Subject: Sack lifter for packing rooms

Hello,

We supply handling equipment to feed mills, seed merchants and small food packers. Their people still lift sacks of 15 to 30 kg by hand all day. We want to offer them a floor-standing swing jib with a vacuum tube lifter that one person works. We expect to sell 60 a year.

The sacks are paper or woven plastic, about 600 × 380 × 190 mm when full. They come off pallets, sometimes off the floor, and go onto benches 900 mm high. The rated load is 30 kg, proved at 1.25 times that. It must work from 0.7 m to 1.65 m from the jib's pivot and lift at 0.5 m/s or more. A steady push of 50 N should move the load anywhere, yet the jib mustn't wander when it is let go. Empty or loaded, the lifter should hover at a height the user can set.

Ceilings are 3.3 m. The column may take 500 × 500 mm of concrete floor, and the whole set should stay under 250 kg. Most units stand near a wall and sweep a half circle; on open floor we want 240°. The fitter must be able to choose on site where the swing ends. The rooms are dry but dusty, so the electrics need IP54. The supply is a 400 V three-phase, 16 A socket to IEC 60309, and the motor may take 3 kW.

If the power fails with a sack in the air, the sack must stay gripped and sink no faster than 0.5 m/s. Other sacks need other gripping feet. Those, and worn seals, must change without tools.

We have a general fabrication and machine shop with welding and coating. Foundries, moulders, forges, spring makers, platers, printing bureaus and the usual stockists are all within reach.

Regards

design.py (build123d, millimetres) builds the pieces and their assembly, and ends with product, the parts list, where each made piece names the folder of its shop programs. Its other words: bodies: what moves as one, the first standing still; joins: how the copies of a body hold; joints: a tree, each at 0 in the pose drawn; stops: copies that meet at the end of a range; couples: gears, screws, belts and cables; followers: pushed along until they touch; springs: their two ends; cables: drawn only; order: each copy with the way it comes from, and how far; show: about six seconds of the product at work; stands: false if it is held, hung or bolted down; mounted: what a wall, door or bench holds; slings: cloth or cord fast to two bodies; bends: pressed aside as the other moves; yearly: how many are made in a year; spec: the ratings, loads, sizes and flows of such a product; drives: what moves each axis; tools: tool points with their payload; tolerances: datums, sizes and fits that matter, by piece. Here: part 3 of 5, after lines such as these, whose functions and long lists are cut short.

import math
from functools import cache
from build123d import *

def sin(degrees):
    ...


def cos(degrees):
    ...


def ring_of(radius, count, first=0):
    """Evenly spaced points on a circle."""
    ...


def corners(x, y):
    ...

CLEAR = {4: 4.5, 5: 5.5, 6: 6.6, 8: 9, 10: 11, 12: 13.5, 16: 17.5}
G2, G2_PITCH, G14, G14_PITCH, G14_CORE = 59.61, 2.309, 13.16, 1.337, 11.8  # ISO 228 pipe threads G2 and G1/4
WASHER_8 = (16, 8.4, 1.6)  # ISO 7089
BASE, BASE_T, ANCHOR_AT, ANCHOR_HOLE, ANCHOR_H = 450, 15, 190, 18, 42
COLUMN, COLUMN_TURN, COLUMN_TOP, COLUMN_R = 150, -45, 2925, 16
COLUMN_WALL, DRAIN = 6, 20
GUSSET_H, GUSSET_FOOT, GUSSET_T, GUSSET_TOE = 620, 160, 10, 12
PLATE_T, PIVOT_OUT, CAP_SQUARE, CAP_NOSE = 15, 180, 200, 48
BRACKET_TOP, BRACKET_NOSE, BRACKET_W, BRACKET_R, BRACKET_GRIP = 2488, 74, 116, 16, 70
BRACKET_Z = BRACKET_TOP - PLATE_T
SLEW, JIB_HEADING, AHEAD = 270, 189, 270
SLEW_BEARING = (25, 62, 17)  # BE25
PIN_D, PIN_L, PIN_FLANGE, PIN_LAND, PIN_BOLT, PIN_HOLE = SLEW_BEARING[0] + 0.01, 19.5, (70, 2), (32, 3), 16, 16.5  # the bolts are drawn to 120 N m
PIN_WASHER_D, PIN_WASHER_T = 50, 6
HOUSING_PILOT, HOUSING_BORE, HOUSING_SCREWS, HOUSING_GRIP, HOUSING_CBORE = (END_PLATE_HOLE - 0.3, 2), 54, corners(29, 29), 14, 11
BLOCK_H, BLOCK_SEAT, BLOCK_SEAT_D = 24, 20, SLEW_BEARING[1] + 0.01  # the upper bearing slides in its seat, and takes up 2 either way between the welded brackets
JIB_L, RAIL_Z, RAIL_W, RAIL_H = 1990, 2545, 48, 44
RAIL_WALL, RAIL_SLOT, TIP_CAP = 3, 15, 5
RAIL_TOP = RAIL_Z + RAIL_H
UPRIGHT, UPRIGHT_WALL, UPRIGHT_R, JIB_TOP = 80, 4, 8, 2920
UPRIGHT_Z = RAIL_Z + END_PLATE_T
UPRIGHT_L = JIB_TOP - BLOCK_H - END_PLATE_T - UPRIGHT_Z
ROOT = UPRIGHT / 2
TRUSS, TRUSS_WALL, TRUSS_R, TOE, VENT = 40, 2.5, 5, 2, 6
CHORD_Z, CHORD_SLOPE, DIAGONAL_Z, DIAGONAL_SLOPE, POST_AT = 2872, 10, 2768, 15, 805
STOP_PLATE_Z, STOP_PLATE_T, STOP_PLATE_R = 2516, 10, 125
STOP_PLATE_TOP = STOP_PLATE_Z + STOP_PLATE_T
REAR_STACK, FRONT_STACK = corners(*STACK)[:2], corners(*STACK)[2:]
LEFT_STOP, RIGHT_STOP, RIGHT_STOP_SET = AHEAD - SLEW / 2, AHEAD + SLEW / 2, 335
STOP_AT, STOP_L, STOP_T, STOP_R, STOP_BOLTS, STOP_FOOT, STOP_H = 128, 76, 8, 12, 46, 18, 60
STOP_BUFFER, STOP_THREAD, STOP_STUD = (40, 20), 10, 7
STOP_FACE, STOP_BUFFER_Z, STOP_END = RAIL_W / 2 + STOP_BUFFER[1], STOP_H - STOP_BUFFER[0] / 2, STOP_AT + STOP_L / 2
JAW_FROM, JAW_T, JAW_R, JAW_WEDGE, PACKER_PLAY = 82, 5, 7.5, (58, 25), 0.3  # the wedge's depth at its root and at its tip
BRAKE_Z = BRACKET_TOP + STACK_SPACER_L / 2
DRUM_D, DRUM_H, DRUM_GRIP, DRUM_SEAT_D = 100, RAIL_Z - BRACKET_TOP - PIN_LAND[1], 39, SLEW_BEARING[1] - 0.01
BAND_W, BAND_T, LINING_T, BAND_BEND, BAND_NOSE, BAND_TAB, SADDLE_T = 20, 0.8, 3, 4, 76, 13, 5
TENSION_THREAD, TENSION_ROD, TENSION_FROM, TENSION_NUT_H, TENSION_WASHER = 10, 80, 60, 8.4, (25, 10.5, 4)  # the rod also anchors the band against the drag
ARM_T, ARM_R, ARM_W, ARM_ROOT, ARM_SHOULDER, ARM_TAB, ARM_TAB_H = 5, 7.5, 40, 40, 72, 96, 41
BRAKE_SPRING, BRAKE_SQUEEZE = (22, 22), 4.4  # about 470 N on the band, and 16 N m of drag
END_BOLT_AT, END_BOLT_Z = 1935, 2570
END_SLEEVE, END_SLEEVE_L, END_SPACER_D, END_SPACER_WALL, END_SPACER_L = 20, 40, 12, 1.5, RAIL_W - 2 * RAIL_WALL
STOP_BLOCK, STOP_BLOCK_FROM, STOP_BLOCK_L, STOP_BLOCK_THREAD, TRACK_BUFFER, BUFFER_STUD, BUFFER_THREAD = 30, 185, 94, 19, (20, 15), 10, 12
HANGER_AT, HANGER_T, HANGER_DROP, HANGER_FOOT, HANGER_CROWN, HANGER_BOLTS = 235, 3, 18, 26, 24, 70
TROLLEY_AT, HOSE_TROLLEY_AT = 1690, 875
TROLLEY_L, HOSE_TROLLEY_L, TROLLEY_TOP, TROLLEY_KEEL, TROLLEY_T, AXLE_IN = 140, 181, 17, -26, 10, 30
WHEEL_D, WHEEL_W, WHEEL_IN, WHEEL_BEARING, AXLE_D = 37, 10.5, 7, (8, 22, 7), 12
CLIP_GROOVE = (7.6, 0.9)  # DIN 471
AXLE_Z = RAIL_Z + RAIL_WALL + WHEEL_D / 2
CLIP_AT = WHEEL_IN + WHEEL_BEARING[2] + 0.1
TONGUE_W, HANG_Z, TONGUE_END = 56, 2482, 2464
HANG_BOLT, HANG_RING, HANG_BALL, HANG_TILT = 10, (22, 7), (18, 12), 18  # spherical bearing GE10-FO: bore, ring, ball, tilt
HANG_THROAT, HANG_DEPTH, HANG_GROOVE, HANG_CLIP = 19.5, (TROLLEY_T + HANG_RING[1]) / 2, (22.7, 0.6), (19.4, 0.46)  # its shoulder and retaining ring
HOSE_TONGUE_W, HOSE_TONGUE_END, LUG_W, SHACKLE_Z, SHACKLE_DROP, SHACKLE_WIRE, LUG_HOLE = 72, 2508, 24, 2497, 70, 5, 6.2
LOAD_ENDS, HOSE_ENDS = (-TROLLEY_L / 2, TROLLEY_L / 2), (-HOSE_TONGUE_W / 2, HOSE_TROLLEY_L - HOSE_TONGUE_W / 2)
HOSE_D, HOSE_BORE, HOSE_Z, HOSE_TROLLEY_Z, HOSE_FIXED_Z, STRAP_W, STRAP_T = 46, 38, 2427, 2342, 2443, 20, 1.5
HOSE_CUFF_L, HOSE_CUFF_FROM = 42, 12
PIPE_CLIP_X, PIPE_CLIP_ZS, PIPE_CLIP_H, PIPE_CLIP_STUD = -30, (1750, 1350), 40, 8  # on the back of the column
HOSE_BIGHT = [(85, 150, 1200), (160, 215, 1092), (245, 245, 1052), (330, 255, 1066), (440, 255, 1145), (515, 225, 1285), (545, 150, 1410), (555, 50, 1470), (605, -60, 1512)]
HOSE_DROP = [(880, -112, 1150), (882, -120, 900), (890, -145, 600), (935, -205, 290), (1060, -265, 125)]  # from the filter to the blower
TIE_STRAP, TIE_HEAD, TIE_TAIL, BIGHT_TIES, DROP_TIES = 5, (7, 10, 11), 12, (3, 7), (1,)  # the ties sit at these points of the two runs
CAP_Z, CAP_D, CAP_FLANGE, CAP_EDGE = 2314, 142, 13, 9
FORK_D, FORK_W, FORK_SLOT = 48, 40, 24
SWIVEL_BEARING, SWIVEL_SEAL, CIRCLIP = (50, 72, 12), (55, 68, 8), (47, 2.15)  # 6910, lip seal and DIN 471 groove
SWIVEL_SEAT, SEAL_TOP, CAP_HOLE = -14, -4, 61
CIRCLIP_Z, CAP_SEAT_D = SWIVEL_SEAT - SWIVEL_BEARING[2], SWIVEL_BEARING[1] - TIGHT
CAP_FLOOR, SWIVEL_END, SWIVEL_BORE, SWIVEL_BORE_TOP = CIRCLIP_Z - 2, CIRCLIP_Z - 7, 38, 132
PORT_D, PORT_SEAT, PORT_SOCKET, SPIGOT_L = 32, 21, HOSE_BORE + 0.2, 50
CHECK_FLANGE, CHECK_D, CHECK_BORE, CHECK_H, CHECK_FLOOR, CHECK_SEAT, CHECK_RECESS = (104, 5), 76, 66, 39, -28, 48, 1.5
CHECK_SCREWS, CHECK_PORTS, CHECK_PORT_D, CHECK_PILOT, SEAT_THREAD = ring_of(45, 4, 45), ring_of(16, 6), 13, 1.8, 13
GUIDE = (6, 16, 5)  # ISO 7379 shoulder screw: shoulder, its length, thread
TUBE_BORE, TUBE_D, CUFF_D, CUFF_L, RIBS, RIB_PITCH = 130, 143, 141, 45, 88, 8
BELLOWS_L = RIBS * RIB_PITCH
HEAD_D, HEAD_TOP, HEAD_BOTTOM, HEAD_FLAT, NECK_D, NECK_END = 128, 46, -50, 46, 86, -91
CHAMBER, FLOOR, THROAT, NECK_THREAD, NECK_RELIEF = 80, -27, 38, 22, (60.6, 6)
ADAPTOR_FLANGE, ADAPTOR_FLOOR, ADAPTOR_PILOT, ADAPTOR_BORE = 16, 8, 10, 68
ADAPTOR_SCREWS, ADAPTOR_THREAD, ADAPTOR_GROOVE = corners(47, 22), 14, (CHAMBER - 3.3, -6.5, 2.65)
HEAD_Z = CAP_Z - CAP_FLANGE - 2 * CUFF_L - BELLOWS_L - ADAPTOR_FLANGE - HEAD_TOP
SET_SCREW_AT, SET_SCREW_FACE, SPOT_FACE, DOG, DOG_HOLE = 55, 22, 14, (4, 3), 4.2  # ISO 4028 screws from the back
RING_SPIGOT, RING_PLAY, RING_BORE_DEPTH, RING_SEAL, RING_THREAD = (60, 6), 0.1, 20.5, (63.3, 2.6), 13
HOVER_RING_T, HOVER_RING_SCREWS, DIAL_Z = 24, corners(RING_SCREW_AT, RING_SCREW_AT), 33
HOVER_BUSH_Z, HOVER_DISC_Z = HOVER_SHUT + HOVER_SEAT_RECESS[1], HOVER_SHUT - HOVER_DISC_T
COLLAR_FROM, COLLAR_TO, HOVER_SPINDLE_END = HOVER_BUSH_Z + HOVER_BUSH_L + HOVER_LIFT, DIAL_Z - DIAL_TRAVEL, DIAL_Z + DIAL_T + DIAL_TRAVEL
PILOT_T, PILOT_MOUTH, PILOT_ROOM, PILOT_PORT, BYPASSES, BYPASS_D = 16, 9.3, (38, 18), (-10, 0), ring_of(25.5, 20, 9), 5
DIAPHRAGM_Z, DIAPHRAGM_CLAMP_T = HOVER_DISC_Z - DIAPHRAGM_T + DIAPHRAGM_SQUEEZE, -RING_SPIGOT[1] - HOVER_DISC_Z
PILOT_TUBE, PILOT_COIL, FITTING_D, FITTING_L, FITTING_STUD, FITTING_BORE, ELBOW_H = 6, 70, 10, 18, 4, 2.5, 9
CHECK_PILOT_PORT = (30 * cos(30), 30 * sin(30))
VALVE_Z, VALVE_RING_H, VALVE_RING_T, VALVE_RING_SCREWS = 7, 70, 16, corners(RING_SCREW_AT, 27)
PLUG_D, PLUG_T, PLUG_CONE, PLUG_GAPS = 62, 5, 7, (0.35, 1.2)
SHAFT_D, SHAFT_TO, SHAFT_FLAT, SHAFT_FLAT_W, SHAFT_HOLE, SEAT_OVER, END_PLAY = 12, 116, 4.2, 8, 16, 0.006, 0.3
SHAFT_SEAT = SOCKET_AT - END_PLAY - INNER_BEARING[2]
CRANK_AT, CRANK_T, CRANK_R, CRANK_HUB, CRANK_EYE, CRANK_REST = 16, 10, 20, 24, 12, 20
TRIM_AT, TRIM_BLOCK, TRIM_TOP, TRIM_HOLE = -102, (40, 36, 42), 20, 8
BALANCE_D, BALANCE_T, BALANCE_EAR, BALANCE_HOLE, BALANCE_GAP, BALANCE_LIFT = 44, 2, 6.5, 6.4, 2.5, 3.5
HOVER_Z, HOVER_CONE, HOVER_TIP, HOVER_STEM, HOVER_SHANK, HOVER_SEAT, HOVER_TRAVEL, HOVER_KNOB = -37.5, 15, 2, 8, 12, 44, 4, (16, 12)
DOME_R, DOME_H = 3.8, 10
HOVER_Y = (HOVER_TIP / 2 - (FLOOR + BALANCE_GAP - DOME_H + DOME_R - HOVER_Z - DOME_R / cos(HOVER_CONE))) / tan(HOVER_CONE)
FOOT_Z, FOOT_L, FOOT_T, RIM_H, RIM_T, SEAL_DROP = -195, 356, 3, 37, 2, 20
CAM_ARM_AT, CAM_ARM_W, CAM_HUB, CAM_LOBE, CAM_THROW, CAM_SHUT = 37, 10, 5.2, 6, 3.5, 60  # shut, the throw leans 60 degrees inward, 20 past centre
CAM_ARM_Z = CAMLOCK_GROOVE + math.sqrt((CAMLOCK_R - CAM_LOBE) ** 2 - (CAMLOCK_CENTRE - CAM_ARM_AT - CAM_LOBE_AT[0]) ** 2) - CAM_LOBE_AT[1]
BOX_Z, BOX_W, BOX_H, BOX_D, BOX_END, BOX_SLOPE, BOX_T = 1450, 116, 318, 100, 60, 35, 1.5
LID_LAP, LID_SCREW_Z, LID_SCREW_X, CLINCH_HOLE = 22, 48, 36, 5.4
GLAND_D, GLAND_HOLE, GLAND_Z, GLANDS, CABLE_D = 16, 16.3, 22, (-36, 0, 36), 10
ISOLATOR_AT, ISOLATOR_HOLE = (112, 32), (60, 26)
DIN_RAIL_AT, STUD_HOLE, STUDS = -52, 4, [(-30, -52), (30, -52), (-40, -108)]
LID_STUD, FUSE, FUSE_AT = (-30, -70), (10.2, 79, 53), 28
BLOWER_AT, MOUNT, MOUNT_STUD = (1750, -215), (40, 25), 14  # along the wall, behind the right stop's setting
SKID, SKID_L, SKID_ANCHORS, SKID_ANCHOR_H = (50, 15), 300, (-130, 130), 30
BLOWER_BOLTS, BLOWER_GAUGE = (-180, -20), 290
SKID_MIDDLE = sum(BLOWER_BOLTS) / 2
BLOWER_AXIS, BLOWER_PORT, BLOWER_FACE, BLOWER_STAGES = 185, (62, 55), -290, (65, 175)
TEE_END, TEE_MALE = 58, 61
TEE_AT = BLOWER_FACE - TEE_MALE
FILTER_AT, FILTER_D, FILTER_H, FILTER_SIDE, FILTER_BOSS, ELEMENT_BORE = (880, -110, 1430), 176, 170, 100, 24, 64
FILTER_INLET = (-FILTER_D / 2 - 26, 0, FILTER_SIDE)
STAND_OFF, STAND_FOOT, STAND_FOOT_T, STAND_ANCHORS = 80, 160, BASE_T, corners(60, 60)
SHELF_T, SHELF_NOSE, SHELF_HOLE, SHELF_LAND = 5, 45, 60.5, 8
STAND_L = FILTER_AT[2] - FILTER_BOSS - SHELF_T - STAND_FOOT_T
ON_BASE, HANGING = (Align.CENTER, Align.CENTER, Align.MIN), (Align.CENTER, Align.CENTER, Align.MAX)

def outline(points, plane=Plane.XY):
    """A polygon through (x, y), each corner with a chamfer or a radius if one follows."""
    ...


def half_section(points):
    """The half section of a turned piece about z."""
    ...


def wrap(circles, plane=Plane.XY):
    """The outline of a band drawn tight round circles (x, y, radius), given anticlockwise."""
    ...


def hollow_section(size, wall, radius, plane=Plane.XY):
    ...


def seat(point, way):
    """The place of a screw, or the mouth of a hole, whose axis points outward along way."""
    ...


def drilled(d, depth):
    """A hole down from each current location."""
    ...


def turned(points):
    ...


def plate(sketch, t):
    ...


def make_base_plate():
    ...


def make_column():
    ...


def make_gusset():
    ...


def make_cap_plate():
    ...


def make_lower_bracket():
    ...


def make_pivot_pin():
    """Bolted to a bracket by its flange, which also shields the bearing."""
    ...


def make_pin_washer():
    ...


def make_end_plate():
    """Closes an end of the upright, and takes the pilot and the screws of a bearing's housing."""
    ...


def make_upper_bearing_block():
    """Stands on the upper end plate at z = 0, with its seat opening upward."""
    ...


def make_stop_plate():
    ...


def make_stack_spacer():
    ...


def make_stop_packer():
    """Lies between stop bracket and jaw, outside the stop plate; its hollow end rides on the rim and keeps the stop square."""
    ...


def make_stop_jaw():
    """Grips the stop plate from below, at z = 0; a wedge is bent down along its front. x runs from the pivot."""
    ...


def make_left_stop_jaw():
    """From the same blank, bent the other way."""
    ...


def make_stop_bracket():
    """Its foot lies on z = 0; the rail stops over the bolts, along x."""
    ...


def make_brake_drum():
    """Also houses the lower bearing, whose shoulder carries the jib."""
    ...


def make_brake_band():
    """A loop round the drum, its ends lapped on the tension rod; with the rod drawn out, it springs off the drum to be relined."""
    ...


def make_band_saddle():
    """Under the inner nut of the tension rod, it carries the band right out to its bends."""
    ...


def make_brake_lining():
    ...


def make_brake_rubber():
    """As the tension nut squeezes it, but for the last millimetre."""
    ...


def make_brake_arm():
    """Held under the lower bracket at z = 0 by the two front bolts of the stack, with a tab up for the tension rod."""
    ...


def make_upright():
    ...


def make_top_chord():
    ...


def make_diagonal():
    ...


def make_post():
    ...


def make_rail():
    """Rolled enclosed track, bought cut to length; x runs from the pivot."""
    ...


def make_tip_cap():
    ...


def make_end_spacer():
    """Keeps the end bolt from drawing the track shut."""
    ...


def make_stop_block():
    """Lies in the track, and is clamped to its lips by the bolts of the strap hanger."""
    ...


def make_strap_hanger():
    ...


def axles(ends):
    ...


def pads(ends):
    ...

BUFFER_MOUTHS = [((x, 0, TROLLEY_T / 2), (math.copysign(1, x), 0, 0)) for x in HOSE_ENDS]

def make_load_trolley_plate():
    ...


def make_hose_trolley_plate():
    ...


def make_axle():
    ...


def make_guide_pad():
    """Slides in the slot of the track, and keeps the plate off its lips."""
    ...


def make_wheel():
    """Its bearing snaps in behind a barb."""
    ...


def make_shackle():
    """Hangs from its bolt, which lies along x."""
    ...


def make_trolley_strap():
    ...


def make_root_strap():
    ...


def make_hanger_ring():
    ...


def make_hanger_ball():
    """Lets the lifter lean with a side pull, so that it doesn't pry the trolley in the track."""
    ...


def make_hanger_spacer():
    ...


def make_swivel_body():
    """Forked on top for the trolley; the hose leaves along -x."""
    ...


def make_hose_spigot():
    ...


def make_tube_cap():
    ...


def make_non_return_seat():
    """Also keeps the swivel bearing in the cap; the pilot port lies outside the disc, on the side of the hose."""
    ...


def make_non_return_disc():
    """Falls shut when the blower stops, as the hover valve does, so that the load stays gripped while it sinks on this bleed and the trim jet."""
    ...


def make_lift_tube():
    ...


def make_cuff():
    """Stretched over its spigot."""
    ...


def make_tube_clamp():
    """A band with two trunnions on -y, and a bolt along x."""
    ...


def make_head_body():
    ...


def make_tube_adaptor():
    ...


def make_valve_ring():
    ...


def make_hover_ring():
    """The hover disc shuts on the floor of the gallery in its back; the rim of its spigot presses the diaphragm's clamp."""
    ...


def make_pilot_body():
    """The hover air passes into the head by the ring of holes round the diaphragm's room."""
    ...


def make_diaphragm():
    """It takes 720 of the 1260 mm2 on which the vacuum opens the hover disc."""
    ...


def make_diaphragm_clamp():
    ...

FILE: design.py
@cache
def make_din_rail():
    """EN 60715 top hat, 35 x 7.5, along x."""
    half = [(13.5, 0), (13.5, 6.5), (17.5, 6.5), (17.5, 7.5), (12.5, 7.5), (12.5, 1)]
    with BuildPart() as rail:
        extrude(outline(half + [(-y, z) for y, z in half[::-1]], Plane.YZ), 38, both=True)
        with Locations(*[(x, 0) for x, y in STUDS[:2]]):
            Hole(CLEAR[4] / 2, 2)
    return rail.part


def terminal_screws(count, pitch, rows, z):
    with Locations(*[(0, y, z) for y in rows]), GridLocations(pitch, 0, count, 1):
        drilled(6, 4)


def rail_hooks(width):
    """They snap behind the edges of the rail, whose face is z = 0."""
    for way in (1, -1):
        extrude(outline([(way * y, z) for y, z in ((17.6, 0), (17.6, -1.05), (17, -1.05), (18, -4), (19.5, -4), (19.5, 0))], Plane.YZ), width / 2, both=True)


@cache
def make_fuse_terminal():
    width, length, height = FUSE
    with BuildPart() as terminal:
        Box(width, length, height - 18, align=ON_BASE)
        Box(width, length - 24, height, align=ON_BASE)
        rail_hooks(width)
        terminal_screws(1, 0, (6 - length / 2, length / 2 - 6), height - 18)
    return terminal.part


@cache
def make_contactor():
    with BuildPart() as contactor:
        Box(45, 58, 40, align=ON_BASE)
        Box(45, 28, 50, align=ON_BASE)
        rail_hooks(30)
        terminal_screws(5, 8.6, (-22, 22), 40)
        with Locations(*[seat((x, -29, 13), (0, -1, 0)) for x in (-8.6, 0, 8.6)]):
            drilled(2.5, 10)
    return contactor.part


@cache
def make_overload_relay():
    """Hangs by three pins in the contactor's lower terminals, at y = 0."""
    with BuildPart() as relay:
        with Locations((0, -17, 0)):
            Box(45, 34, 28, align=ON_BASE)
        with Locations(*[seat((x, 0, 13), (0, 1, 0)) for x in (-8.6, 0, 8.6)]):
            Cylinder(1.25, 9, align=ON_BASE)
        with Locations((-10, -12, 28)):
            Cylinder(5, 3, align=ON_BASE)
        terminal_screws(5, 8.6, (-28,), 28)
    return relay.part


@cache
def make_isolator():
    """Snaps into the side of the tray, whose face is z = 0."""
    length, width = ISOLATOR_HOLE
    with BuildPart() as isolator:
        with BuildSketch():
            RectangleRounded(length + 8, width + 6, 3)
        extrude(amount=3)
        extrude(outline([(-20, 3), (20, 3), (20, 9), (0, 5.5), (-20, 5)], Plane.XZ), 9, both=True)
        Box(length - 0.2, width - 0.2, 30, align=HANGING)
        for way in (1, -1):
            extrude(outline([(way * (length / 2 + x), z) for x, z in ((-0.2, -BOX_T), (0.5, -BOX_T), (-0.2, -8))], Plane.XZ), 6, both=True)
    return isolator.part


@cache
def make_start_button():
    return turned([(0, -12), (22, -12), (22, 0), (29, 0), (29, 9, 1.5), (23, 9), (23, 11, 1), (0, 11)])


@cache
def make_stop_button():
    return turned([(0, -13), (22, -13), (22, 0), (28, 0), (28, 9), (18, 9), (18, 15), (27, 15), (27, 25, 0, 6), (0, 25)])


@cache
def make_contact_block():
    """Its ring nut draws the button to the lid, whose inner face is z = 0."""
    with BuildPart() as block:
        Cylinder(15, 14, align=HANGING)
        with Locations((0, 0, -14)):
            Box(20, 30, 22, align=HANGING)
        drilled(22, 13)
    return block.part


@cache
def make_gland():
    with BuildPart() as gland:
        revolve(half_section([(CABLE_D + 0.4, -8), (GLAND_D, -8), (GLAND_D, 0), (15.2, 0), (15.2, 5.5), (21.2, 5.5), (21.2, 25, 3), (CABLE_D + 0.4, 25)]), Axis.Z)
        with BuildSketch():
            RegularPolygon(19 / 2, 6, major_radius=False)
            Circle(CABLE_D / 2 + 1, mode=Mode.SUBTRACT)
        extrude(amount=3.5)
    return gland.part


CLEAT_HOLES, CLEAT_Z = (-12, 12), 8


@cache
def make_cable_cleat():
    with BuildPart() as cleat:
        extrude(outline([(-21, 0), (21, 0), (21, 16, 0, 6), (-21, 16, 0, 6)], Plane.XZ), 7, both=True)
        with Locations(*[seat((x, 0, CLEAT_Z), (0, 1, 0)) for x in CLEAT_HOLES]):
            Hole(CABLE_D / 2 + 0.5, 10)
        Hole(CLEAR[6] / 2, 20)
    return cleat.part


@cache
def make_mains_plug():
    """IEC 60309, 16 A, 3P+E; the cable enters at z = 0."""
    with BuildPart() as plug:
        revolve(half_section([(0, 0), (26, 0, 3), (30, 22), (52, 45), (60, 85), (60, 92), (49, 92), (49, 128), (44, 128), (44, 94), (0, 94)]), Axis.Z)
        with Locations((0, 0, 94)), PolarLocations(10.8, 4):
            Cylinder(2.5, 32, align=ON_BASE)
    return plug.part


# Blower set
SKID_TAPS = [x - SKID_MIDDLE for x in BLOWER_BOLTS]


@cache
def make_blower_skid():
    with BuildPart() as skid:
        Box(SKID_L, *SKID)
        with Locations(*[(x, 0, SKID[1] / 2) for x in SKID_TAPS]):
            drilled(8, SKID[1])
        with Locations(*[(x, 0, SKID[1] / 2) for x in SKID_ANCHORS]):
            drilled(CLEAR[10], SKID[1])
    return skid.part


BLOWER_SHAFT = Plane((0, 0, BLOWER_AXIS), x_dir=(0, 1, 0), z_dir=(1, 0, 0))
BLOWER_GLANDS = [(-165, y, BLOWER_AXIS + 120) for y in (-22, 22)]


@cache
def make_blower_housing():
    """Two side channels in series, motor, fan cowl, terminal box, the two port silencers and the foot, on z = 0."""
    y, z = BLOWER_PORT
    with BuildPart() as housing:
        with Locations(BLOWER_SHAFT):
            add(turned([(0, -330), (150, -330), (196, -290), (196, -240), (170, -240), (170, 0), (340, 0, 0, 35), (340, 110, 0, 15), (320, 120), (340, 130, 0, 15),
                        (340, 240, 0, 45), (190, 240), (170, 222), (0, 222)]))
            with Locations((0, 0, -125)), PolarLocations(88, 24):
                Box(18, 3, 210)
            with Locations(*[(0, 0, stage) for stage in BLOWER_STAGES]), PolarLocations(172, 3, 90):
                Cylinder(12, 40)
        with Locations((-110, 0, BLOWER_AXIS + 80)):
            Box(110, 110, 70, align=ON_BASE)
        with Locations(*[seat(at, (-1, 0, 0)) for at in BLOWER_GLANDS]):
            add(make_tube(24, CABLE_D + 0.4, 22))
        with BuildSketch(Plane.YZ.offset(BLOWER_FACE)), Locations((y, z), (-y, z)):
            RectangleRounded(96, 102, 30)
        extrude(amount=60 - BLOWER_FACE)
        with Locations((SKID_MIDDLE, 0)):
            Box(200, BLOWER_GAUGE + 36, 5, align=ON_BASE)
        with Locations(*[(x, way * BLOWER_GAUGE / 2, 5) for x in BLOWER_BOLTS for way in (1, -1)]):
            drilled(CLEAR[8], 5)
        with Locations(BLOWER_SHAFT):
            add(turned([(0, -302), (30, -302), (30, -222), (91, -222), (91, -58), (30, -58), (30, BLOWER_STAGES[1] + 9), (0, BLOWER_STAGES[1] + 9)]), mode=Mode.SUBTRACT)
            with Locations(*[(0, 0, stage) for stage in BLOWER_STAGES]):
                add(turned([(0, -9), (196, -9), (196, -45), (310, -45, 0, 25), (310, 45, 0, 25), (196, 45), (196, 9), (0, 9)]), mode=Mode.SUBTRACT)
            with Locations((0, -120, sum(BLOWER_STAGES) / 2)):
                Cylinder(18, 60, mode=Mode.SUBTRACT)
        with Locations(*[seat((BLOWER_FACE, way * y, z), (-1, 0, 0)) for way in (1, -1)]):
            drilled(G2, 24)
            drilled(50, 12 - BLOWER_FACE)
            with Locations((0, 0), *ring_of(15, 6)):  # finger guard in each port
                drilled(9, 45 - BLOWER_FACE)
    return housing.part


@cache
def make_blower_rotor():
    """Shaft, cage rotor and two impellers, about z."""
    end = BLOWER_STAGES[1] + 8.9
    with BuildPart() as rotor:
        revolve(half_section([(0, -301.9), (29.9, -301.9), (29.9, -220), (90, -220), (90, -60), (29.9, -60), (29.9, end), (0, end)]), Axis.Z)
        with Locations(*[(0, 0, stage) for stage in BLOWER_STAGES]):
            Cylinder(125, 14)
            with PolarLocations(126, 36):
                Box(48, 3, 44)
    return rotor.part


def stand_foot_sketch():
    with BuildSketch() as sketch:
        RectangleRounded(STAND_FOOT, STAND_FOOT, 8)
        Circle(DRAIN / 2, mode=Mode.SUBTRACT)
    return sketch.sketch

@cache
def make_stand_foot():
    """Its middle hole vents the post."""
    with BuildPart() as foot:
        extrude(stand_foot_sketch(), STAND_FOOT_T, dir=(0, 0, 1))
        with Locations(*[(x, y, STAND_FOOT_T) for x, y in STAND_ANCHORS]):
            drilled(CLEAR[10], STAND_FOOT_T)
    return foot.part


@cache
def make_stand_post():
    return plate(hollow_section(TRUSS, TRUSS_WALL, TRUSS_R), STAND_L)


def filter_shelf_sketch():
    with BuildSketch() as sketch:
        add(wrap([(0, 0, SHELF_NOSE), *[(STAND_OFF + TRUSS / 2, y, SHELF_LAND) for y in (-TRUSS / 2, TRUSS / 2)]]))
        Circle(SHELF_HOLE / 2, mode=Mode.SUBTRACT)
    return sketch.sketch


@cache
def make_filter_shelf():
    """The hose tail in the filter's outlet clamps the can down on it."""
    return plate(filter_shelf_sketch(), SHELF_T)


@cache
def make_filter_can():
    """Outlet in the floor at z = 0, inlet on -x."""
    with BuildPart() as can:
        revolve(half_section([(G2, -FILTER_BOSS), (68, -FILTER_BOSS), (68, 0), (FILTER_D, 0, 0, 10), (FILTER_D, FILTER_H), (0, FILTER_H), (0, 0), (G2, 0)]), Axis.Z)
        with Locations(seat(FILTER_INLET, (-1, 0, 0))):
            Cylinder(34, 40, align=HANGING)
            drilled(G2, 44)
        revolve(half_section([(0, -1), (G2, -1), (G2, 9), (ELEMENT_BORE, 9), (ELEMENT_BORE, 1.5), (FILTER_D - 3, 1.5, 0, 8.5), (FILTER_D - 3, FILTER_H), (0, FILTER_H)]),
                Axis.Z, mode=Mode.SUBTRACT)
    return can.part


@cache
def make_filter_element():
    """Pleated paper between two end rings."""
    length = FILTER_H - 1.5
    with BuildPart() as element:
        with BuildSketch():
            Polygon(*[p for pair in zip(ring_of(62, 24), ring_of(42, 24, 7.5)) for p in pair], align=None)
            Polygon(*[p for pair in zip(ring_of(57, 24), ring_of(38, 24, 7.5)) for p in pair], align=None, mode=Mode.SUBTRACT)
        extrude(amount=length)
        with Locations((0, 0, 4), (0, 0, length - 4)):
            Cylinder(64, 8)
        Hole(ELEMENT_BORE / 2 - 0.04, length)
    return element.part


@cache
def make_filter_lid():
    return turned([(0, 0), (FILTER_D + 0.4, 0), (FILTER_D + 0.4, -8), (FILTER_D + 4, -8), (FILTER_D + 4, 2, 0, 1.5), (70, 2), (60, 7), (0, 7)])


@cache
def make_filter_clip():
    """An over-centre catch, from the wall of the can at x = 0 over the lid's rim at z = 0."""
    with BuildPart() as clip:
        extrude(outline([(0, -60), (7, -60), (7, 5, 0, 3), (-8, 5), (-8, 2), (4, 2), (4, -35), (0, -35)], Plane.XZ), 7, both=True)
    return clip.part


@cache
def make_tee():
    """Male in the blower's port on +x; its branch takes the relief valve, which so lets in cooling air however the filter is blinded."""
    male = TEE_MALE + 20
    with BuildPart() as tee:
        with Locations(seat((0, 0, 0), (1, 0, 0))):
            Cylinder(35, 2 * TEE_END)
            Cylinder(G2 / 2, male, align=ON_BASE)
        Cylinder(34, TEE_END, align=ON_BASE)
        with Locations(seat((-TEE_END, 0, 0), (-1, 0, 0))):
            drilled(G2, 24)
            drilled(50, TEE_END + male)
        with Locations((0, 0, TEE_END)):
            drilled(G2, 24)
            drilled(48, TEE_END)
    return tee.part


@cache
def make_relief_valve():
    return turned([(50, -20), (G2, -20, 1), (G2, 0), (68, 0), (68, 14), (62, 14), (62, 90, 4), (0, 90), (0, 6), (50, 6)])


@cache
def make_hose_tail():
    return turned([(50, -20), (G2, -20, 1), (G2, 0), (68, 0), (68, 14, 2), (HOSE_BORE, 14), (HOSE_BORE, 56, 1), (PORT_D, 56), (PORT_D, 8), (50, -4)])


@cache
def make_silencer():
    with BuildPart() as silencer:
        revolve(half_section([(50, -20), (G2, -20, 1), (G2, 0), (80, 0, 3), (80, 300, 3), (0, 300), (0, 297), (76, 297), (76, 3), (50, 3)]), Axis.Z)
        with Locations(*[(x, y, 300) for x, y in [(0, 0), *ring_of(14, 6), *ring_of(28, 12)]]):
            drilled(10, 3)
    return silencer.part


# Standard parts
HEX = {4: 7, 5: 8, 6: 10, 8: 13, 10: 16, 16: 24}
LOCK_NUT = {6: (5.2, 7), 8: (6.8, 9.2), 10: (8.4, 11.4), 16: (14.8, 19.6)}  # height of the thread, and over the nylon ring


@cache
def make_tube(d, bore, length):
    with BuildPart() as tube:
        Cylinder(d / 2, length, align=ON_BASE)
        Hole(bore / 2, length)
    return tube.part


def hexagon(size, height):
    """A hexagon on z = 0, its corners turned off."""
    flats = HEX[size]
    with BuildPart() as head:
        with BuildSketch():
            RegularPolygon(flats / 2, 6, major_radius=False)
        extrude(amount=height)
        edge = flats * 0.06
        revolve(half_section([(0, 0), (flats - 0.1, 0), (flats * 1.2, edge), (flats * 1.2, height - edge), (flats - 0.1, height), (0, height)]), Axis.Z, mode=Mode.INTERSECT)
    return head.part


def socket(flats, z, depth):
    with BuildSketch(Plane.XY.offset(z)) as sketch:
        RegularPolygon(flats / 2, 6, major_radius=False)
    extrude(sketch.sketch, -depth, mode=Mode.SUBTRACT)


def shank(size, length):
    return [(0, -length), (size, -length, 0.5), (size, 0)]


@cache
def make_hex_bolt(size, length):
    with BuildPart() as bolt:
        revolve(half_section([*shank(size, length), (0, 0)]), Axis.Z)
        add(hexagon(size, {6: 4, 8: 5.3, 10: 6.4, 16: 10}[size]))
    return bolt.part


@cache
def make_cap_screw(size, length):
    d, key = {5: (8.5, 4), 6: (10, 5)}[size]
    with BuildPart() as screw:
        revolve(half_section([*shank(size, length), (d, 0), (d, size, 0.4), (0, size)]), Axis.Z)
        socket(key, size, size * 0.55)
    return screw.part


@cache
def make_button_screw(size, length):
    d, height, key = {4: (7.6, 2.2, 2.5), 5: (9.5, 2.75, 3), 6: (10.5, 3.3, 4), 8: (14, 4.4, 5)}[size]
    with BuildPart() as screw:
        revolve(half_section([*shank(size, length), (d, 0), (d, height * 0.2), (d * 0.8, height * 0.65), (d / 2, height), (0, height)]), Axis.Z)
        socket(key, height, height * 0.6)
    return screw.part


@cache
def make_set_screw(size, length):
    with BuildPart() as screw:
        revolve(half_section([*shank(size, length), (0, 0)]), Axis.Z)
        socket(size / 2, 0, size * 0.6)
    return screw.part


@cache
def make_dog_screw():
    """M6 x 12; the shoulder behind its point is z = 0."""
    d, length = DOG
    with BuildPart() as screw:
        revolve(half_section([(0, -length), (d, -length), (d, 0), (6, 0), (6, 12 - length, 0.5), (0, 12 - length)]), Axis.Z)
        socket(3, 12 - length, 3.5)
    return screw.part


@cache
def make_shoulder_screw(d, length, thread):
    """The shoulder stands on z = 0."""
    with BuildPart() as screw:
        revolve(half_section([*shank(thread, 8), (d, 0), (d, length), (10, length), (10, length + 4.5, 0.4), (0, length + 4.5)]), Axis.Z)
        socket(3, length + 4.5, 3)
    return screw.part


@cache
def make_nut(size, height):
    with BuildPart() as nut:
        add(hexagon(size, height))
        Hole(size / 2, height)
    return nut.part


@cache
def make_lock_nut(size):
    height, top = LOCK_NUT[size]
    with BuildPart() as nut:
        add(hexagon(size, height))
        with Locations((0, 0, height)):
            Cone(HEX[size] * 0.47, HEX[size] * 0.4, top - height, align=ON_BASE)
        Hole(size / 2, top)
    return nut.part


@cache
def make_dome_nut():
    with BuildPart() as nut:
        add(hexagon(5, 4))
        Cylinder(DOME_R, DOME_H - DOME_R, align=ON_BASE)
        with Locations((0, 0, DOME_H - DOME_R)):
            Sphere(DOME_R)
        Cylinder(2.5, 7.2, align=ON_BASE, mode=Mode.SUBTRACT)
    return nut.part


@cache
def make_rod(size, length):
    return turned([*shank(size, length), (0, 0)])


@cache
def make_dowel(d, length):
    return turned([(0, 0), (d, 0, d / 10), (d, length, d / 10), (0, length)])


def race(size):
    """Where the inner ring of a ball bearing ends."""
    return size[0] + 0.32 * (size[1] - size[0])


def ball(size):
    return 0.28 * (size[1] - size[0])


@cache
def make_inner_ring(size):
    with BuildPart() as ring:
        add(make_tube(race(size), size[0], size[2]))
        with Locations((0, 0, size[2] / 2)):
            Torus((size[0] + size[1]) / 4, ball(size) / 2 + 0.03, mode=Mode.SUBTRACT)
    return ring.part


@cache
def make_outer_ring(size):
    """With its seals, which lie a little below its faces."""
    inner, land, (bore, outer, width) = race(size) + 0.1, (race(size) + size[1]) / 2, size
    with BuildPart() as ring:
        revolve(half_section([(inner, 0.3), (land, 0.3), (land, 0), (outer, 0), (outer, width), (land, width), (land, width - 0.3), (inner, width - 0.3)]), Axis.Z)
        with Locations((0, 0, width / 2)):
            Torus((bore + outer) / 4, ball(size) / 2)  # the row of balls as one ring
    return ring.part


@cache
def make_o_ring(bore, cord):
    with BuildPart() as ring:
        Torus((bore + cord) / 2, cord / 2)
    return ring.part


@cache
def make_lip_seal():
    """Its rubber case is 0.2 over its bore."""
    shaft, d, width = SWIVEL_SEAL[0], SWIVEL_SEAL[1] + 0.2, SWIVEL_SEAL[2]
    return turned([(shaft + 1, width), (shaft + 1, 4), (shaft - 0.6, 2), (shaft + 1, 0.5), (shaft + 4, 0.5), (shaft + 4, 6), (d - 3, 6), (d - 3, 0), (d, 0), (d, width)])


@cache
def make_clip(bore, d, t, gap):
    """A retaining ring, open toward +x."""
    with BuildPart() as clip:
        add(make_tube(d, bore, t))
        Box(d, gap, 2 * t, align=(Align.MIN, Align.CENTER, Align.CENTER), mode=Mode.SUBTRACT)
    return clip.part


@cache
def make_buffer(d, height, stud, length):
    return turned([*shank(stud, length), (d, 0), (d, height, 0, 2), (0, height)])


@cache
def make_anchor(size, height):
    return turned([(0, 0), (size, 0), (size, height, 1), (0, height)])  # the length that is bonded in the floor is left off


@cache
def make_blower_mount():
    d, height = MOUNT
    return turned([*shank(8, MOUNT_STUD), (d, 0), (d, 2), (d - 5, height / 2), (d, height - 2), (d, height), (8, height), (8, height - 10), (0, height - 10)])


@cache
def make_knob():
    with BuildPart() as knob:
        revolve(half_section([*shank(6, 18), (14, 0), (14, 6), (26, 8), (26, 19, 0, 4), (0, 19)]), Axis.Z)
        with PolarLocations(14.5, 8):
            Hole(2.5, 20)
    return knob.part


@cache
def make_trim_valve():
    """A throttle under a sintered silencer, whose knurled cap sets it."""
    with BuildPart() as valve:
        revolve(half_section([(TRIM_HOLE, -8), (G14, -8, 0.8), (G14, 0), (34, 0), (34, 2), (38, 2), (38, 23, 1.5), (0, 23), (0, 12), (TRIM_HOLE, 12)]), Axis.Z)
        with Locations((0, 0, 14)), PolarLocations(19.4, 24):
            Cylinder(1.2, 26, mode=Mode.SUBTRACT)
    return valve.part


def fitting_stud(height):
    """The stud, hexagon and body of a push-in fitting."""
    with BuildPart() as stud:
        revolve(half_section([*shank(5, FITTING_STUD), (FITTING_D - 1, 0), (FITTING_D - 1, height, 1), (0, height)]), Axis.Z)
        add(hexagon(6, 3))
    return stud.part


@cache
def make_pilot_connector():
    with BuildPart() as connector:
        add(fitting_stud(FITTING_L))
        with Locations((0, 0, FITTING_L)):
            drilled(PILOT_TUBE, 12)
            drilled(FITTING_BORE, FITTING_L + FITTING_STUD)
    return connector.part


@cache
def make_pilot_elbow():
    """Its leg is turned to look along +y."""
    with BuildPart() as elbow:
        add(fitting_stud(ELBOW_H + FITTING_D / 2))
        with Locations(seat((0, FITTING_L, ELBOW_H), (0, 1, 0))):
            Cylinder(FITTING_D / 2, 13, align=HANGING)
            Cylinder(PILOT_TUBE / 2, FITTING_L, align=HANGING)
            drilled(PILOT_TUBE, 12)
            drilled(FITTING_BORE, FITTING_L)
        with Locations((0, 0, ELBOW_H + FITTING_BORE)):
            drilled(FITTING_BORE + 0.3, ELBOW_H + FITTING_BORE + FITTING_STUD)
    return elbow.part


@cache
def make_hose_clip():
    with BuildPart() as clip:
        Cylinder(HOSE_D / 2 + 1.6, 18)
        with Locations(seat((HOSE_D / 2 + 6, 0, 0), (0, 1, 0))):
            Cylinder(6, 30)
        Hole(HOSE_D / 2 - 0.2, 18)
    return clip.part


@cache
def make_hose_cuff():
    return turned([(HOSE_BORE, 0), (HOSE_D + 1, 0), (HOSE_D + 1, 28), (HOSE_D + 3, 31), (HOSE_D + 3, HOSE_CUFF_L), (HOSE_BORE, HOSE_CUFF_L)])


@cache
def make_pipe_clip():
    """Two lined halves on a stud; the hose runs along y."""
    with BuildPart() as clip:
        revolve(half_section([*shank(6, PIPE_CLIP_STUD), (12, 0), (12, PIPE_CLIP_H), (0, PIPE_CLIP_H)]), Axis.Z)
        with Locations(seat((0, 0, PIPE_CLIP_H), (0, 1, 0))):
            Cylinder(HOSE_D / 2 + 5, 20)
        with Locations((0, 0, PIPE_CLIP_H)):
            Box(HOSE_D + 34, 20, 6)
            with Locations((HOSE_D / 2 + 11, 0), (-HOSE_D / 2 - 11, 0)):
                Cylinder(4.5, 13)
        with Locations(seat((0, 0, PIPE_CLIP_H), (0, 1, 0))):
            Hole(HOSE_D / 2 + 0.5, 20)
    return clip.part


BUNDLE_AT = (HOSE_D + CABLE_D) / 2 + 0.5
BUNDLE = [(BUNDLE_AT * cos(a), BUNDLE_AT * sin(a)) for a in (-11, 11)]  # the two cables lie on the +x side of the hose, which runs along z
TIE_HEAD_AT = BUNDLE_AT + (CABLE_D + TIE_HEAD[0]) / 2 + TIE_STRAP


@cache
def make_hose_tie():
    """The head of a tie, round the tail of its strap, which runs along x. The limp strap is drawn with the cables."""
    with BuildPart() as head:
        Box(*TIE_HEAD)
        fillet(head.edges().filter_by(Axis.X), 1.5)
        Cylinder(TIE_STRAP / 2, TIE_HEAD[0], rotation=(0, 90, 0), mode=Mode.SUBTRACT)
    return head.part


@cache
def make_clinch_nut():
    return turned([(4, -0.9), (CLINCH_HOLE, -0.9), (CLINCH_HOLE, 0), (7.9, 0), (7.9, 2), (4, 2)])


@cache
def make_stud(length):
    return turned([(0, 0), (4, 0), (4, length, 0.45), (0, length)])


# Where the groups stand
FLIP = Rot(180, 0, 0)
PIVOT = Pos(0, -PIVOT_OUT, 0)
JIB = PIVOT * Rot(0, 0, JIB_HEADING)
PINS = [PIVOT * Pos(0, 0, BRACKET_TOP), PIVOT * Pos(0, 0, COLUMN_TOP) * FLIP]
BLOCK = JIB * Pos(0, 0, JIB_TOP - BLOCK_H)
BRAKE = PIVOT * Rot(0, 0, AHEAD)
SET_STOP, LEFT_SET = [PIVOT * Rot(0, 0, a) * Pos(0, 0, STOP_PLATE_Z) for a in (RIGHT_STOP_SET, LEFT_STOP)]
STOPS = [PIVOT * Rot(0, 0, a) * Pos(STOP_AT, 0, STOP_PLATE_TOP) * Rot(0, 0, turn) for a, turn in ((RIGHT_STOP_SET, 0), (LEFT_STOP, 180))]
STOP_BOLT_SEATS = [place * Pos(x, 0, STOP_T) for place in STOPS for x in (-STOP_BOLTS / 2, STOP_BOLTS / 2)]
BRACKET_BOLTS = STOP_BOLT_SEATS + [PIVOT * Pos(x, y, STOP_PLATE_TOP) for x, y in REAR_STACK]
BRACKET_NUTS = [*[place * Pos(0, 0, -STOP_T - STOP_PLATE_T - JAW_T) * FLIP for place in STOP_BOLT_SEATS],
                *[PIVOT * Pos(x, y, BRACKET_Z - ARM_T) * FLIP for x, y in FRONT_STACK]]
TENSION = BRAKE * seat((0, 0, BRAKE_Z), (1, 0, 0))
HANGER_SEATS = [JIB * Pos(HANGER_AT + x, 0, RAIL_Z - HANGER_T) * FLIP for x in (-HANGER_BOLTS / 2, HANGER_BOLTS / 2)]
TROLLEYS = [JIB * Pos(r, 0, AXLE_Z) * Rot(90, 0, 0) for r in (TROLLEY_AT, HOSE_TROLLEY_AT)]
AXLE_PLACES = [trolley * Pos(x, y) for trolley, ends in zip(TROLLEYS, (LOAD_ENDS, HOSE_ENDS)) for x, y in axles(ends)]
PAD_PLACES = [trolley * Pos(x, y) for trolley, ends in zip(TROLLEYS, (LOAD_ENDS, HOSE_ENDS)) for x, y in pads(ends)]
WHEELS = [axle * Rot(turn, 0, 0) * Pos(0, 0, WHEEL_IN) for axle in AXLE_PLACES for turn in (0, 180)]
SWIVEL = JIB * Pos(TROLLEY_AT, 0, CAP_Z)
SPIGOT = SWIVEL * Location(Plane((-PORT_SEAT, 0, HOSE_Z - CAP_Z), x_dir=(0, 0, 1), z_dir=(-1, 0, 0)))
HANGER = TROLLEYS[0] * Pos(0, HANG_Z - AXLE_Z)
CAP = Pos(SWIVEL.position)
CHECK = CAP * Pos(0, 0, CAP_FLOOR)
BELLOWS_TOP = -CAP_FLANGE - CUFF_L
HEAD = CAP * Pos(0, 0, HEAD_Z - CAP_Z)
PILOT = HEAD * Pos(0, -HEAD_FLAT, 0) * Rot(90, 0, 0)
HOVER_VALVE = PILOT * Pos(0, 0, PILOT_T)
ELBOW = PILOT * Pos(*PILOT_PORT, -RING_SPIGOT[1]) * Rot(0, 180, 0)
CONNECTOR = CHECK * Pos(*CHECK_PILOT_PORT, -CHECK_H) * FLIP
VALVE = HEAD * Pos(0, HEAD_FLAT, VALVE_Z) * Rot(-90, 0, 0)
SPINDLE_ENDS = [VALVE * Pos(0, 0, VALVE_RING_T + PLUG_T), HOVER_VALVE * Pos(0, 0, DIAPHRAGM_Z) * FLIP, HOVER_VALVE * Pos(0, 0, HOVER_SPINDLE_END)]
RIGHT = HEAD * Location(Plane((0, 0, 0), x_dir=(0, 1, 0), z_dir=(1, 0, 0)))
LEFT = HEAD * Location(Plane((0, 0, 0), x_dir=(0, 0, 1), z_dir=(-1, 0, 0)))
SHAFT = RIGHT * Rot(0, 0, 90 - CRANK_REST)
SHAFT_BEARINGS = [SHAFT * Pos(0, 0, z) for z in (SHAFT_SEAT, SHAFT_TO)]
ROLLER_AT = SHAFT * Pos(0, CRANK_R, CRANK_AT - GUIDE[1])
LEVER = HEAD * Rot(90, 0, 0)
BALANCE = HEAD * Pos(0, 0, FLOOR + BALANCE_GAP)
HOVER = HEAD * seat((0, HOVER_Y, HOVER_Z), (0, 1, 0))
FOOT = HEAD * Pos(0, 0, FOOT_Z)
CAM_ARMS = [FOOT * Rot(0, 0, a) * Pos(CAM_ARM_AT, 0, CAM_ARM_Z) for a in (0, 180)]
BOX = Rot(0, 0, COLUMN_TURN) * Pos(0, -COLUMN / 2, BOX_Z) * Rot(90, 0, 0)
LID_SCREWS = [BOX * seat((x, y, LID_SCREW_Z), (0, y, 0)) for x, y in corners(LID_SCREW_X, BOX_H / 2)]
GLAND_PLACES = [BOX * seat((x, y, GLAND_Z), (0, y, 0)) for x, y in (*[(x, -BOX_H / 2) for x in GLANDS], (0, BOX_H / 2))]
LID_EARTH = BOX * Pos(*LID_STUD, BOX_D + BOX_T) * FLIP
CONTACTOR = BOX * Pos(0, DIN_RAIL_AT, BOX_T + 7.5)
BLOWER = Pos(*BLOWER_AT, MOUNT[1] + SKID[1])
SKIDS = [BLOWER * Pos(SKID_MIDDLE, way * BLOWER_GAUGE / 2, -MOUNT[1] - SKID[1] / 2) for way in (1, -1)]
SKID_STUDS = [place * Pos(x, 0, -SKID[1] / 2) for place in SKIDS for x in SKID_ANCHORS]
BLOWER_FEET = [BLOWER * Pos(x, way * BLOWER_GAUGE / 2, 5) for x in BLOWER_BOLTS for way in (1, -1)]
FILTER = Pos(FILTER_AT)
SHELF = FILTER * Pos(0, 0, -FILTER_BOSS - SHELF_T)
STAND = Pos(FILTER_AT[0] + STAND_OFF, FILTER_AT[1])
FILTER_CLIPS = [FILTER * Rot(0, 0, a) * Pos(FILTER_D / 2, 0, FILTER_H) for a in (0, 120, 240)]
TEE = BLOWER * Pos(TEE_AT, -BLOWER_PORT[0], BLOWER_PORT[1]) * Rot(90, 0, 0)
TAILS = [FILTER * seat(FILTER_INLET, (-1, 0, 0)), SHELF * FLIP, TEE * seat((-TEE_END, 0, 0), (-1, 0, 0))]
CUFFS = [SPIGOT * Pos(0, 0, HOSE_CUFF_FROM), *[place * Pos(0, 0, 14) for place in TAILS]]
PIPE_CLIPS = [Rot(0, 0, COLUMN_TURN) * Pos(PIPE_CLIP_X, COLUMN / 2, z) * Rot(-90, 0, 0) for z in PIPE_CLIP_ZS]
MAINS_PLUG = seat((-1500, 190, 30), (-1, 0, 0))


def stations(first, points, last, side):
    """A place at each point of a run of hose: z along it, and x toward that side, on which the cables lie."""
    spots = [Vector(p) for p in (first, *points, last)]
    ways = [((b - a).normalized() + (c - b).normalized()).normalized() for a, b, c in zip(spots, spots[1:], spots[2:])]
    return [Location(Plane(p, x_dir=Vector(side) - w * w.dot(Vector(side)), z_dir=w)) for p, w in zip(points, ways)]


HOSE_ENDS_AT = [(place * Pos(0, 0, HOSE_CUFF_L)).position for place in CUFFS]
BIGHT = stations((PIPE_CLIPS[1] * Pos(0, 0, PIPE_CLIP_H)).position, HOSE_BIGHT, HOSE_ENDS_AT[1], (0.5, 1, -1))
DROP = stations(HOSE_ENDS_AT[2], HOSE_DROP, HOSE_ENDS_AT[3], (0, 1, 0))
TIES = [BIGHT[k] for k in BIGHT_TIES] + [DROP[k] for k in DROP_TIES]

if __name__ == "__main__":
    assembly = Compound(children=[
        Pos() * make_base_plate(),  # Base plate-1
        Pos(0, 0, BASE_T) * Rot(0, 0, COLUMN_TURN) * make_column(),  # Column-1
        *[Rot(0, 0, COLUMN_TURN + a) * Pos(COLUMN / 2, GUSSET_T / 2, BASE_T) * Rot(90, 0, 0) * make_gusset() for a in range(0, 360, 90)],  # Gusset
        PIVOT * Pos(0, 0, COLUMN_TOP) * make_cap_plate(),  # Cap plate-1
        PIVOT * Pos(0, 0, BRACKET_Z) * make_lower_bracket(),  # Lower bracket-1
        *[Pos(x, y) * make_anchor(16, ANCHOR_H) for x, y in corners(ANCHOR_AT, ANCHOR_AT)],  # Anchor stud
        *[Pos(x, y, BASE_T) * make_tube(30, 17, 3) for x, y in corners(ANCHOR_AT, ANCHOR_AT)],  # Anchor washer
        *[Pos(x, y, BASE_T + 3) * make_lock_nut(16) for x, y in corners(ANCHOR_AT, ANCHOR_AT)],  # Anchor nut
        *[place * make_pivot_pin() for place in PINS],  # Pivot pin
        *[place * Pos(0, 0, -PLATE_T - PIN_WASHER_T) * make_pin_washer() for place in PINS],  # Pin washer
        *[place * Pos(0, 0, -PLATE_T - PIN_WASHER_T) * FLIP * make_hex_bolt(PIN_BOLT, 40) for place in PINS],  # Pin bolt with thread lock
        *[place * Pos(0, 0, PIN_LAND[1]) * make_inner_ring(SLEW_BEARING) for place in PINS],  # Slew bearing inner ring
        *[place * Pos(0, 0, PIN_LAND[1]) * make_outer_ring(SLEW_BEARING) for place in PINS],  # Slew bearing outer ring
        PIVOT * Pos(0, 0, STOP_PLATE_Z) * make_stop_plate(),  # Stop plate-1
        *[PIVOT * Pos(x, y, BRACKET_TOP) * make_stack_spacer() for x, y in REAR_STACK + FRONT_STACK],  # Stack spacer
        *[PIVOT * Pos(x, y, STOP_PLATE_TOP) * make_hex_bolt(10, 75) for x, y in FRONT_STACK],  # Stack bolt
        *[place * make_stop_packer() for place in (SET_STOP, LEFT_SET)],  # Stop packer
        SET_STOP * make_stop_jaw(),  # Stop jaw-1
        LEFT_SET * make_left_stop_jaw(),  # Left stop jaw-1
        *[place * make_stop_bracket() for place in STOPS],  # Stop bracket
        *[place * seat((0, STOP_FACE, STOP_BUFFER_Z), (0, -1, 0)) * make_buffer(*STOP_BUFFER, STOP_THREAD, STOP_STUD) for place in STOPS],  # Slew buffer
        *[place * make_hex_bolt(10, 50) for place in BRACKET_BOLTS],  # Bracket bolt
        *[place * make_lock_nut(10) for place in BRACKET_NUTS],  # Bracket nut
        JIB * Pos(0, 0, RAIL_Z) * make_brake_drum(),  # Brake drum-1
        *[JIB * Pos(x, y, RAIL_Z - DRUM_GRIP) * FLIP * make_cap_screw(6, 50) for x, y in HOUSING_SCREWS],  # Drum screw
        BRAKE * Pos(0, 0, BRAKE_Z) * make_brake_band(),  # Brake band-1
        BRAKE * Pos(0, 0, BRAKE_Z) * make_brake_lining(),  # Brake lining-1
        BRAKE * Pos(0, 0, BRACKET_Z) * make_brake_arm(),  # Brake arm-1
        BRAKE * Location(Plane((BAND_NOSE - SADDLE_T, 0, BRAKE_Z), x_dir=(0, 1, 0), z_dir=(1, 0, 0))) * make_band_saddle(),  # Band saddle-1
        TENSION * Pos(0, 0, TENSION_FROM) * FLIP * make_rod(TENSION_THREAD, TENSION_ROD),  # Tension rod-1
        TENSION * Pos(0, 0, BAND_NOSE - SADDLE_T) * FLIP * make_nut(TENSION_THREAD, TENSION_NUT_H),  # Saddle nut-1
        TENSION * Pos(0, 0, BAND_NOSE + 2 * BAND_T + 0.05) * make_nut(TENSION_THREAD, TENSION_NUT_H),  # Band nut-1
        TENSION * Pos(0, 0, ARM_TAB + ARM_T) * make_brake_rubber(),  # Brake rubber-1
        TENSION * Pos(0, 0, ARM_TAB + ARM_T + BRAKE_SPRING[1] - BRAKE_SQUEEZE) * make_tube(*TENSION_WASHER),  # Tension washer-1
        TENSION * Pos(0, 0, ARM_TAB + ARM_T + BRAKE_SPRING[1] - BRAKE_SQUEEZE + TENSION_WASHER[2]) * make_lock_nut(TENSION_THREAD),  # Tension nut-1
        JIB * Pos(0, 0, UPRIGHT_Z) * make_upright(),  # Upright-1
        *[JIB * Pos(0, 0, z) * make_end_plate() for z in (RAIL_Z, UPRIGHT_Z + UPRIGHT_L)],  # End plate
        BLOCK * make_upper_bearing_block(),  # Upper bearing block-1
        *[BLOCK * Pos(x, y, HOUSING_GRIP) * make_cap_screw(6, 25) for x, y in HOUSING_SCREWS],  # Block screw
        JIB * Pos(0, 0, RAIL_Z) * make_rail(),  # Rail-1
        JIB * Pos(ROOT, 0, CHORD_Z) * Rot(0, CHORD_SLOPE, 0) * Rot(90, 0, 0) * make_top_chord(),  # Top chord-1
        JIB * Pos(ROOT, 0, DIAGONAL_Z) * Rot(0, DIAGONAL_SLOPE, 0) * Rot(90, 0, 0) * make_diagonal(),  # Diagonal-1
        JIB * Location(Plane((POST_AT, 0, RAIL_TOP), x_dir=(0, 0, 1), z_dir=(0, 1, 0))) * make_post(),  # Post-1
        JIB * Pos(JIB_L - TIP_CAP, 0, RAIL_Z) * make_tip_cap(),  # Tip cap-1
        JIB * seat((END_BOLT_AT, RAIL_W / 2, END_BOLT_Z), (0, 1, 0)) * make_button_screw(8, 60),  # End bolt-1
        JIB * seat((END_BOLT_AT, -RAIL_W / 2, END_BOLT_Z), (0, -1, 0)) * make_lock_nut(8),  # End nut-1
        JIB * seat((END_BOLT_AT, -END_SPACER_L / 2, END_BOLT_Z), (0, 1, 0)) * make_end_spacer(),  # End spacer-1
        JIB * seat((END_BOLT_AT, -END_SLEEVE_L / 2, END_BOLT_Z), (0, 1, 0)) * make_tube(END_SLEEVE, END_SPACER_D - 0.1, END_SLEEVE_L),  # End buffer-1
        JIB * Pos(STOP_BLOCK_FROM, 0, RAIL_Z + RAIL_WALL + STOP_BLOCK / 2) * make_stop_block(),  # Stop block-1
        JIB * Pos(HANGER_AT, 0, RAIL_Z) * make_strap_hanger(),  # Strap hanger-1
        *[place * make_tube(*WASHER_8) for place in HANGER_SEATS],  # Hanger washer
        *[place * Pos(0, 0, WASHER_8[2]) * make_hex_bolt(8, 20) for place in HANGER_SEATS],  # Hanger bolt with thread lock
        JIB * Pos(HANGER_AT, 0, HOSE_FIXED_Z) * make_root_strap(),  # Root strap-1
        TROLLEYS[0] * Pos(0, 0, -TROLLEY_T / 2) * make_load_trolley_plate(),  # Load trolley plate-1
        TROLLEYS[1] * Pos(0, 0, -TROLLEY_T / 2) * make_hose_trolley_plate(),  # Hose trolley plate-1

        *[TROLLEYS[1] * Pos(0, 0, -TROLLEY_T / 2) * seat(*mouth) * make_buffer(*TRACK_BUFFER, 6, BUFFER_STUD) for mouth in BUFFER_MOUTHS],  # Track buffer
        *[place * make_axle() for place in AXLE_PLACES],  # Axle
        *[place * make_guide_pad() for place in PAD_PLACES],  # Guide pad
        *[place * make_wheel() for place in WHEELS],  # Wheel
        *[place * make_inner_ring(WHEEL_BEARING) for place in WHEELS],  # Wheel bearing inner ring
        *[place * make_outer_ring(WHEEL_BEARING) for place in WHEELS],  # Wheel bearing outer ring
        *[place * Pos(0, 0, CLIP_AT - WHEEL_IN) * make_clip(CLIP_GROOVE[0], 11, 0.8, 1.5) for place in WHEELS],  # Wheel clip
        JIB * Pos(HOSE_TROLLEY_AT, 0, SHACKLE_Z) * make_shackle(),  # Shackle-1
        JIB * seat((HOSE_TROLLEY_AT + LUG_W / 2 + SHACKLE_WIRE, 0, SHACKLE_Z), (1, 0, 0)) * make_hex_bolt(6, 45),  # Shackle bolt-1
        JIB * seat((HOSE_TROLLEY_AT - LUG_W / 2 - SHACKLE_WIRE, 0, SHACKLE_Z), (-1, 0, 0)) * make_lock_nut(6),  # Shackle nut-1
        JIB * Pos(HOSE_TROLLEY_AT, 0, HOSE_TROLLEY_Z) * make_trolley_strap(),  # Trolley strap-1
        HANGER * make_hanger_ring(),  # Hanger ring-1
        HANGER * make_hanger_ball(),  # Hanger ball-1
        HANGER * Pos(0, 0, HANG_RING[1] / 2) * make_clip(HANG_CLIP[0], HANG_GROOVE[0], HANG_CLIP[1], 1),  # Hanger clip-1
        *[HANGER * Pos(0, 0, z) * make_hanger_spacer() for z in (-FORK_SLOT / 2, HANG_BALL[1] / 2)],  # Hanger spacer
        SWIVEL * make_swivel_body(),  # Swivel body-1
        SPIGOT * make_hose_spigot(),  # Hose spigot-1
        SWIVEL * seat((0, FORK_W / 2, HANG_Z - CAP_Z), (0, 1, 0)) * make_hex_bolt(HANG_BOLT, 55),  # Swivel bolt-1
        SWIVEL * seat((0, -FORK_W / 2, HANG_Z - CAP_Z), (0, -1, 0)) * make_lock_nut(HANG_BOLT),  # Swivel nut-1
        *[place * make_hose_cuff() for place in CUFFS],  # Hose cuff
        *[place * Pos(0, 0, 16) * make_hose_clip() for place in CUFFS],  # Hose clip
        CAP * Pos(0, 0, CIRCLIP_Z) * make_inner_ring(SWIVEL_BEARING),  # Swivel bearing inner ring-1
        CAP * Pos(0, 0, CIRCLIP_Z) * make_outer_ring(SWIVEL_BEARING),  # Swivel bearing outer ring-1
        CAP * Pos(0, 0, CIRCLIP_Z - CIRCLIP[1]) * make_clip(CIRCLIP[0], 57, 2, 6),  # Swivel circlip-1
        CAP * Pos(0, 0, SEAL_TOP) * FLIP * make_lip_seal(),  # Swivel seal-1
        CAP * make_tube_cap(),  # Tube cap-1
        CHECK * make_non_return_seat(),  # Non-return seat-1
        *[CHECK * Pos(x, y, -CHECK_FLANGE[1]) * FLIP * make_cap_screw(5, 16) for x, y in CHECK_SCREWS],  # Seat screw
        CHECK * Pos(0, 0, CHECK_FLOOR) * make_non_return_disc(),  # Non-return disc-1
        CHECK * Pos(0, 0, CHECK_FLOOR - CHECK_RECESS) * make_shoulder_screw(*GUIDE),  # Guide screw with thread lock-1
        CONNECTOR * make_pilot_connector(),  # Pilot connector-1
        CAP * Pos(0, 0, BELLOWS_TOP) * make_cuff(),  # Upper cuff-1
        CAP * Pos(0, 0, BELLOWS_TOP - BELLOWS_L) * make_lift_tube(),  # Lift tube-1
        HEAD * Pos(0, 0, HEAD_TOP + ADAPTOR_FLANGE) * make_cuff(),  # Lower cuff-1
        CAP * Pos(0, 0, -CAP_FLANGE - CUFF_L / 2 + 2) * Rot(0, 0, 55) * make_tube_clamp(),  # Tube clamp-1
        HEAD * Pos(0, 0, HEAD_TOP + ADAPTOR_FLANGE + CUFF_L / 2 - 5) * make_tube_clamp(),  # Tube clamp-2
        HEAD * make_head_body(),  # Head body-1
        HEAD * Pos(0, 0, HEAD_TOP) * make_tube_adaptor(),  # Tube adaptor-1
        HEAD * Pos(0, 0, HEAD_TOP - 5.2) * make_o_ring(76, 2),  # Adaptor O-ring-1
        *[HEAD * Pos(x, y, HEAD_TOP + ADAPTOR_FLOOR) * make_tube(9, 5.7, 1) for x, y in ADAPTOR_SCREWS],  # Bonded washer
        *[HEAD * Pos(x, y, HEAD_TOP + ADAPTOR_FLOOR + 1) * make_cap_screw(5, 20) for x, y in ADAPTOR_SCREWS],  # Adaptor screw
        VALVE * make_valve_ring(),  # Valve ring-1
        HOVER_VALVE * make_hover_ring(),  # Hover ring-1
        PILOT * make_pilot_body(),  # Pilot body-1
        ELBOW * make_pilot_elbow(),  # Pilot elbow-1
        HOVER_VALVE * Pos(0, 0, DIAPHRAGM_Z) * make_diaphragm(),  # Diaphragm-1
        HOVER_VALVE * Pos(0, 0, HOVER_DISC_Z) * make_diaphragm_clamp(),  # Diaphragm clamp-1
        *[place * Pos(0, 0, -RING_SEAL[1] / 2) * make_o_ring(RING_SPIGOT[0], 2) for place in (VALVE, HOVER_VALVE, PILOT)],  # Valve ring O-ring
        *[VALVE * Pos(x, y, VALVE_RING_T) * make_button_screw(6, 25) for x, y in VALVE_RING_SCREWS],  # Valve ring screw
        *[HOVER_VALVE * Pos(x, y, HOVER_RING_T) * make_button_screw(6, 50) for x, y in HOVER_RING_SCREWS],  # Hover ring screw
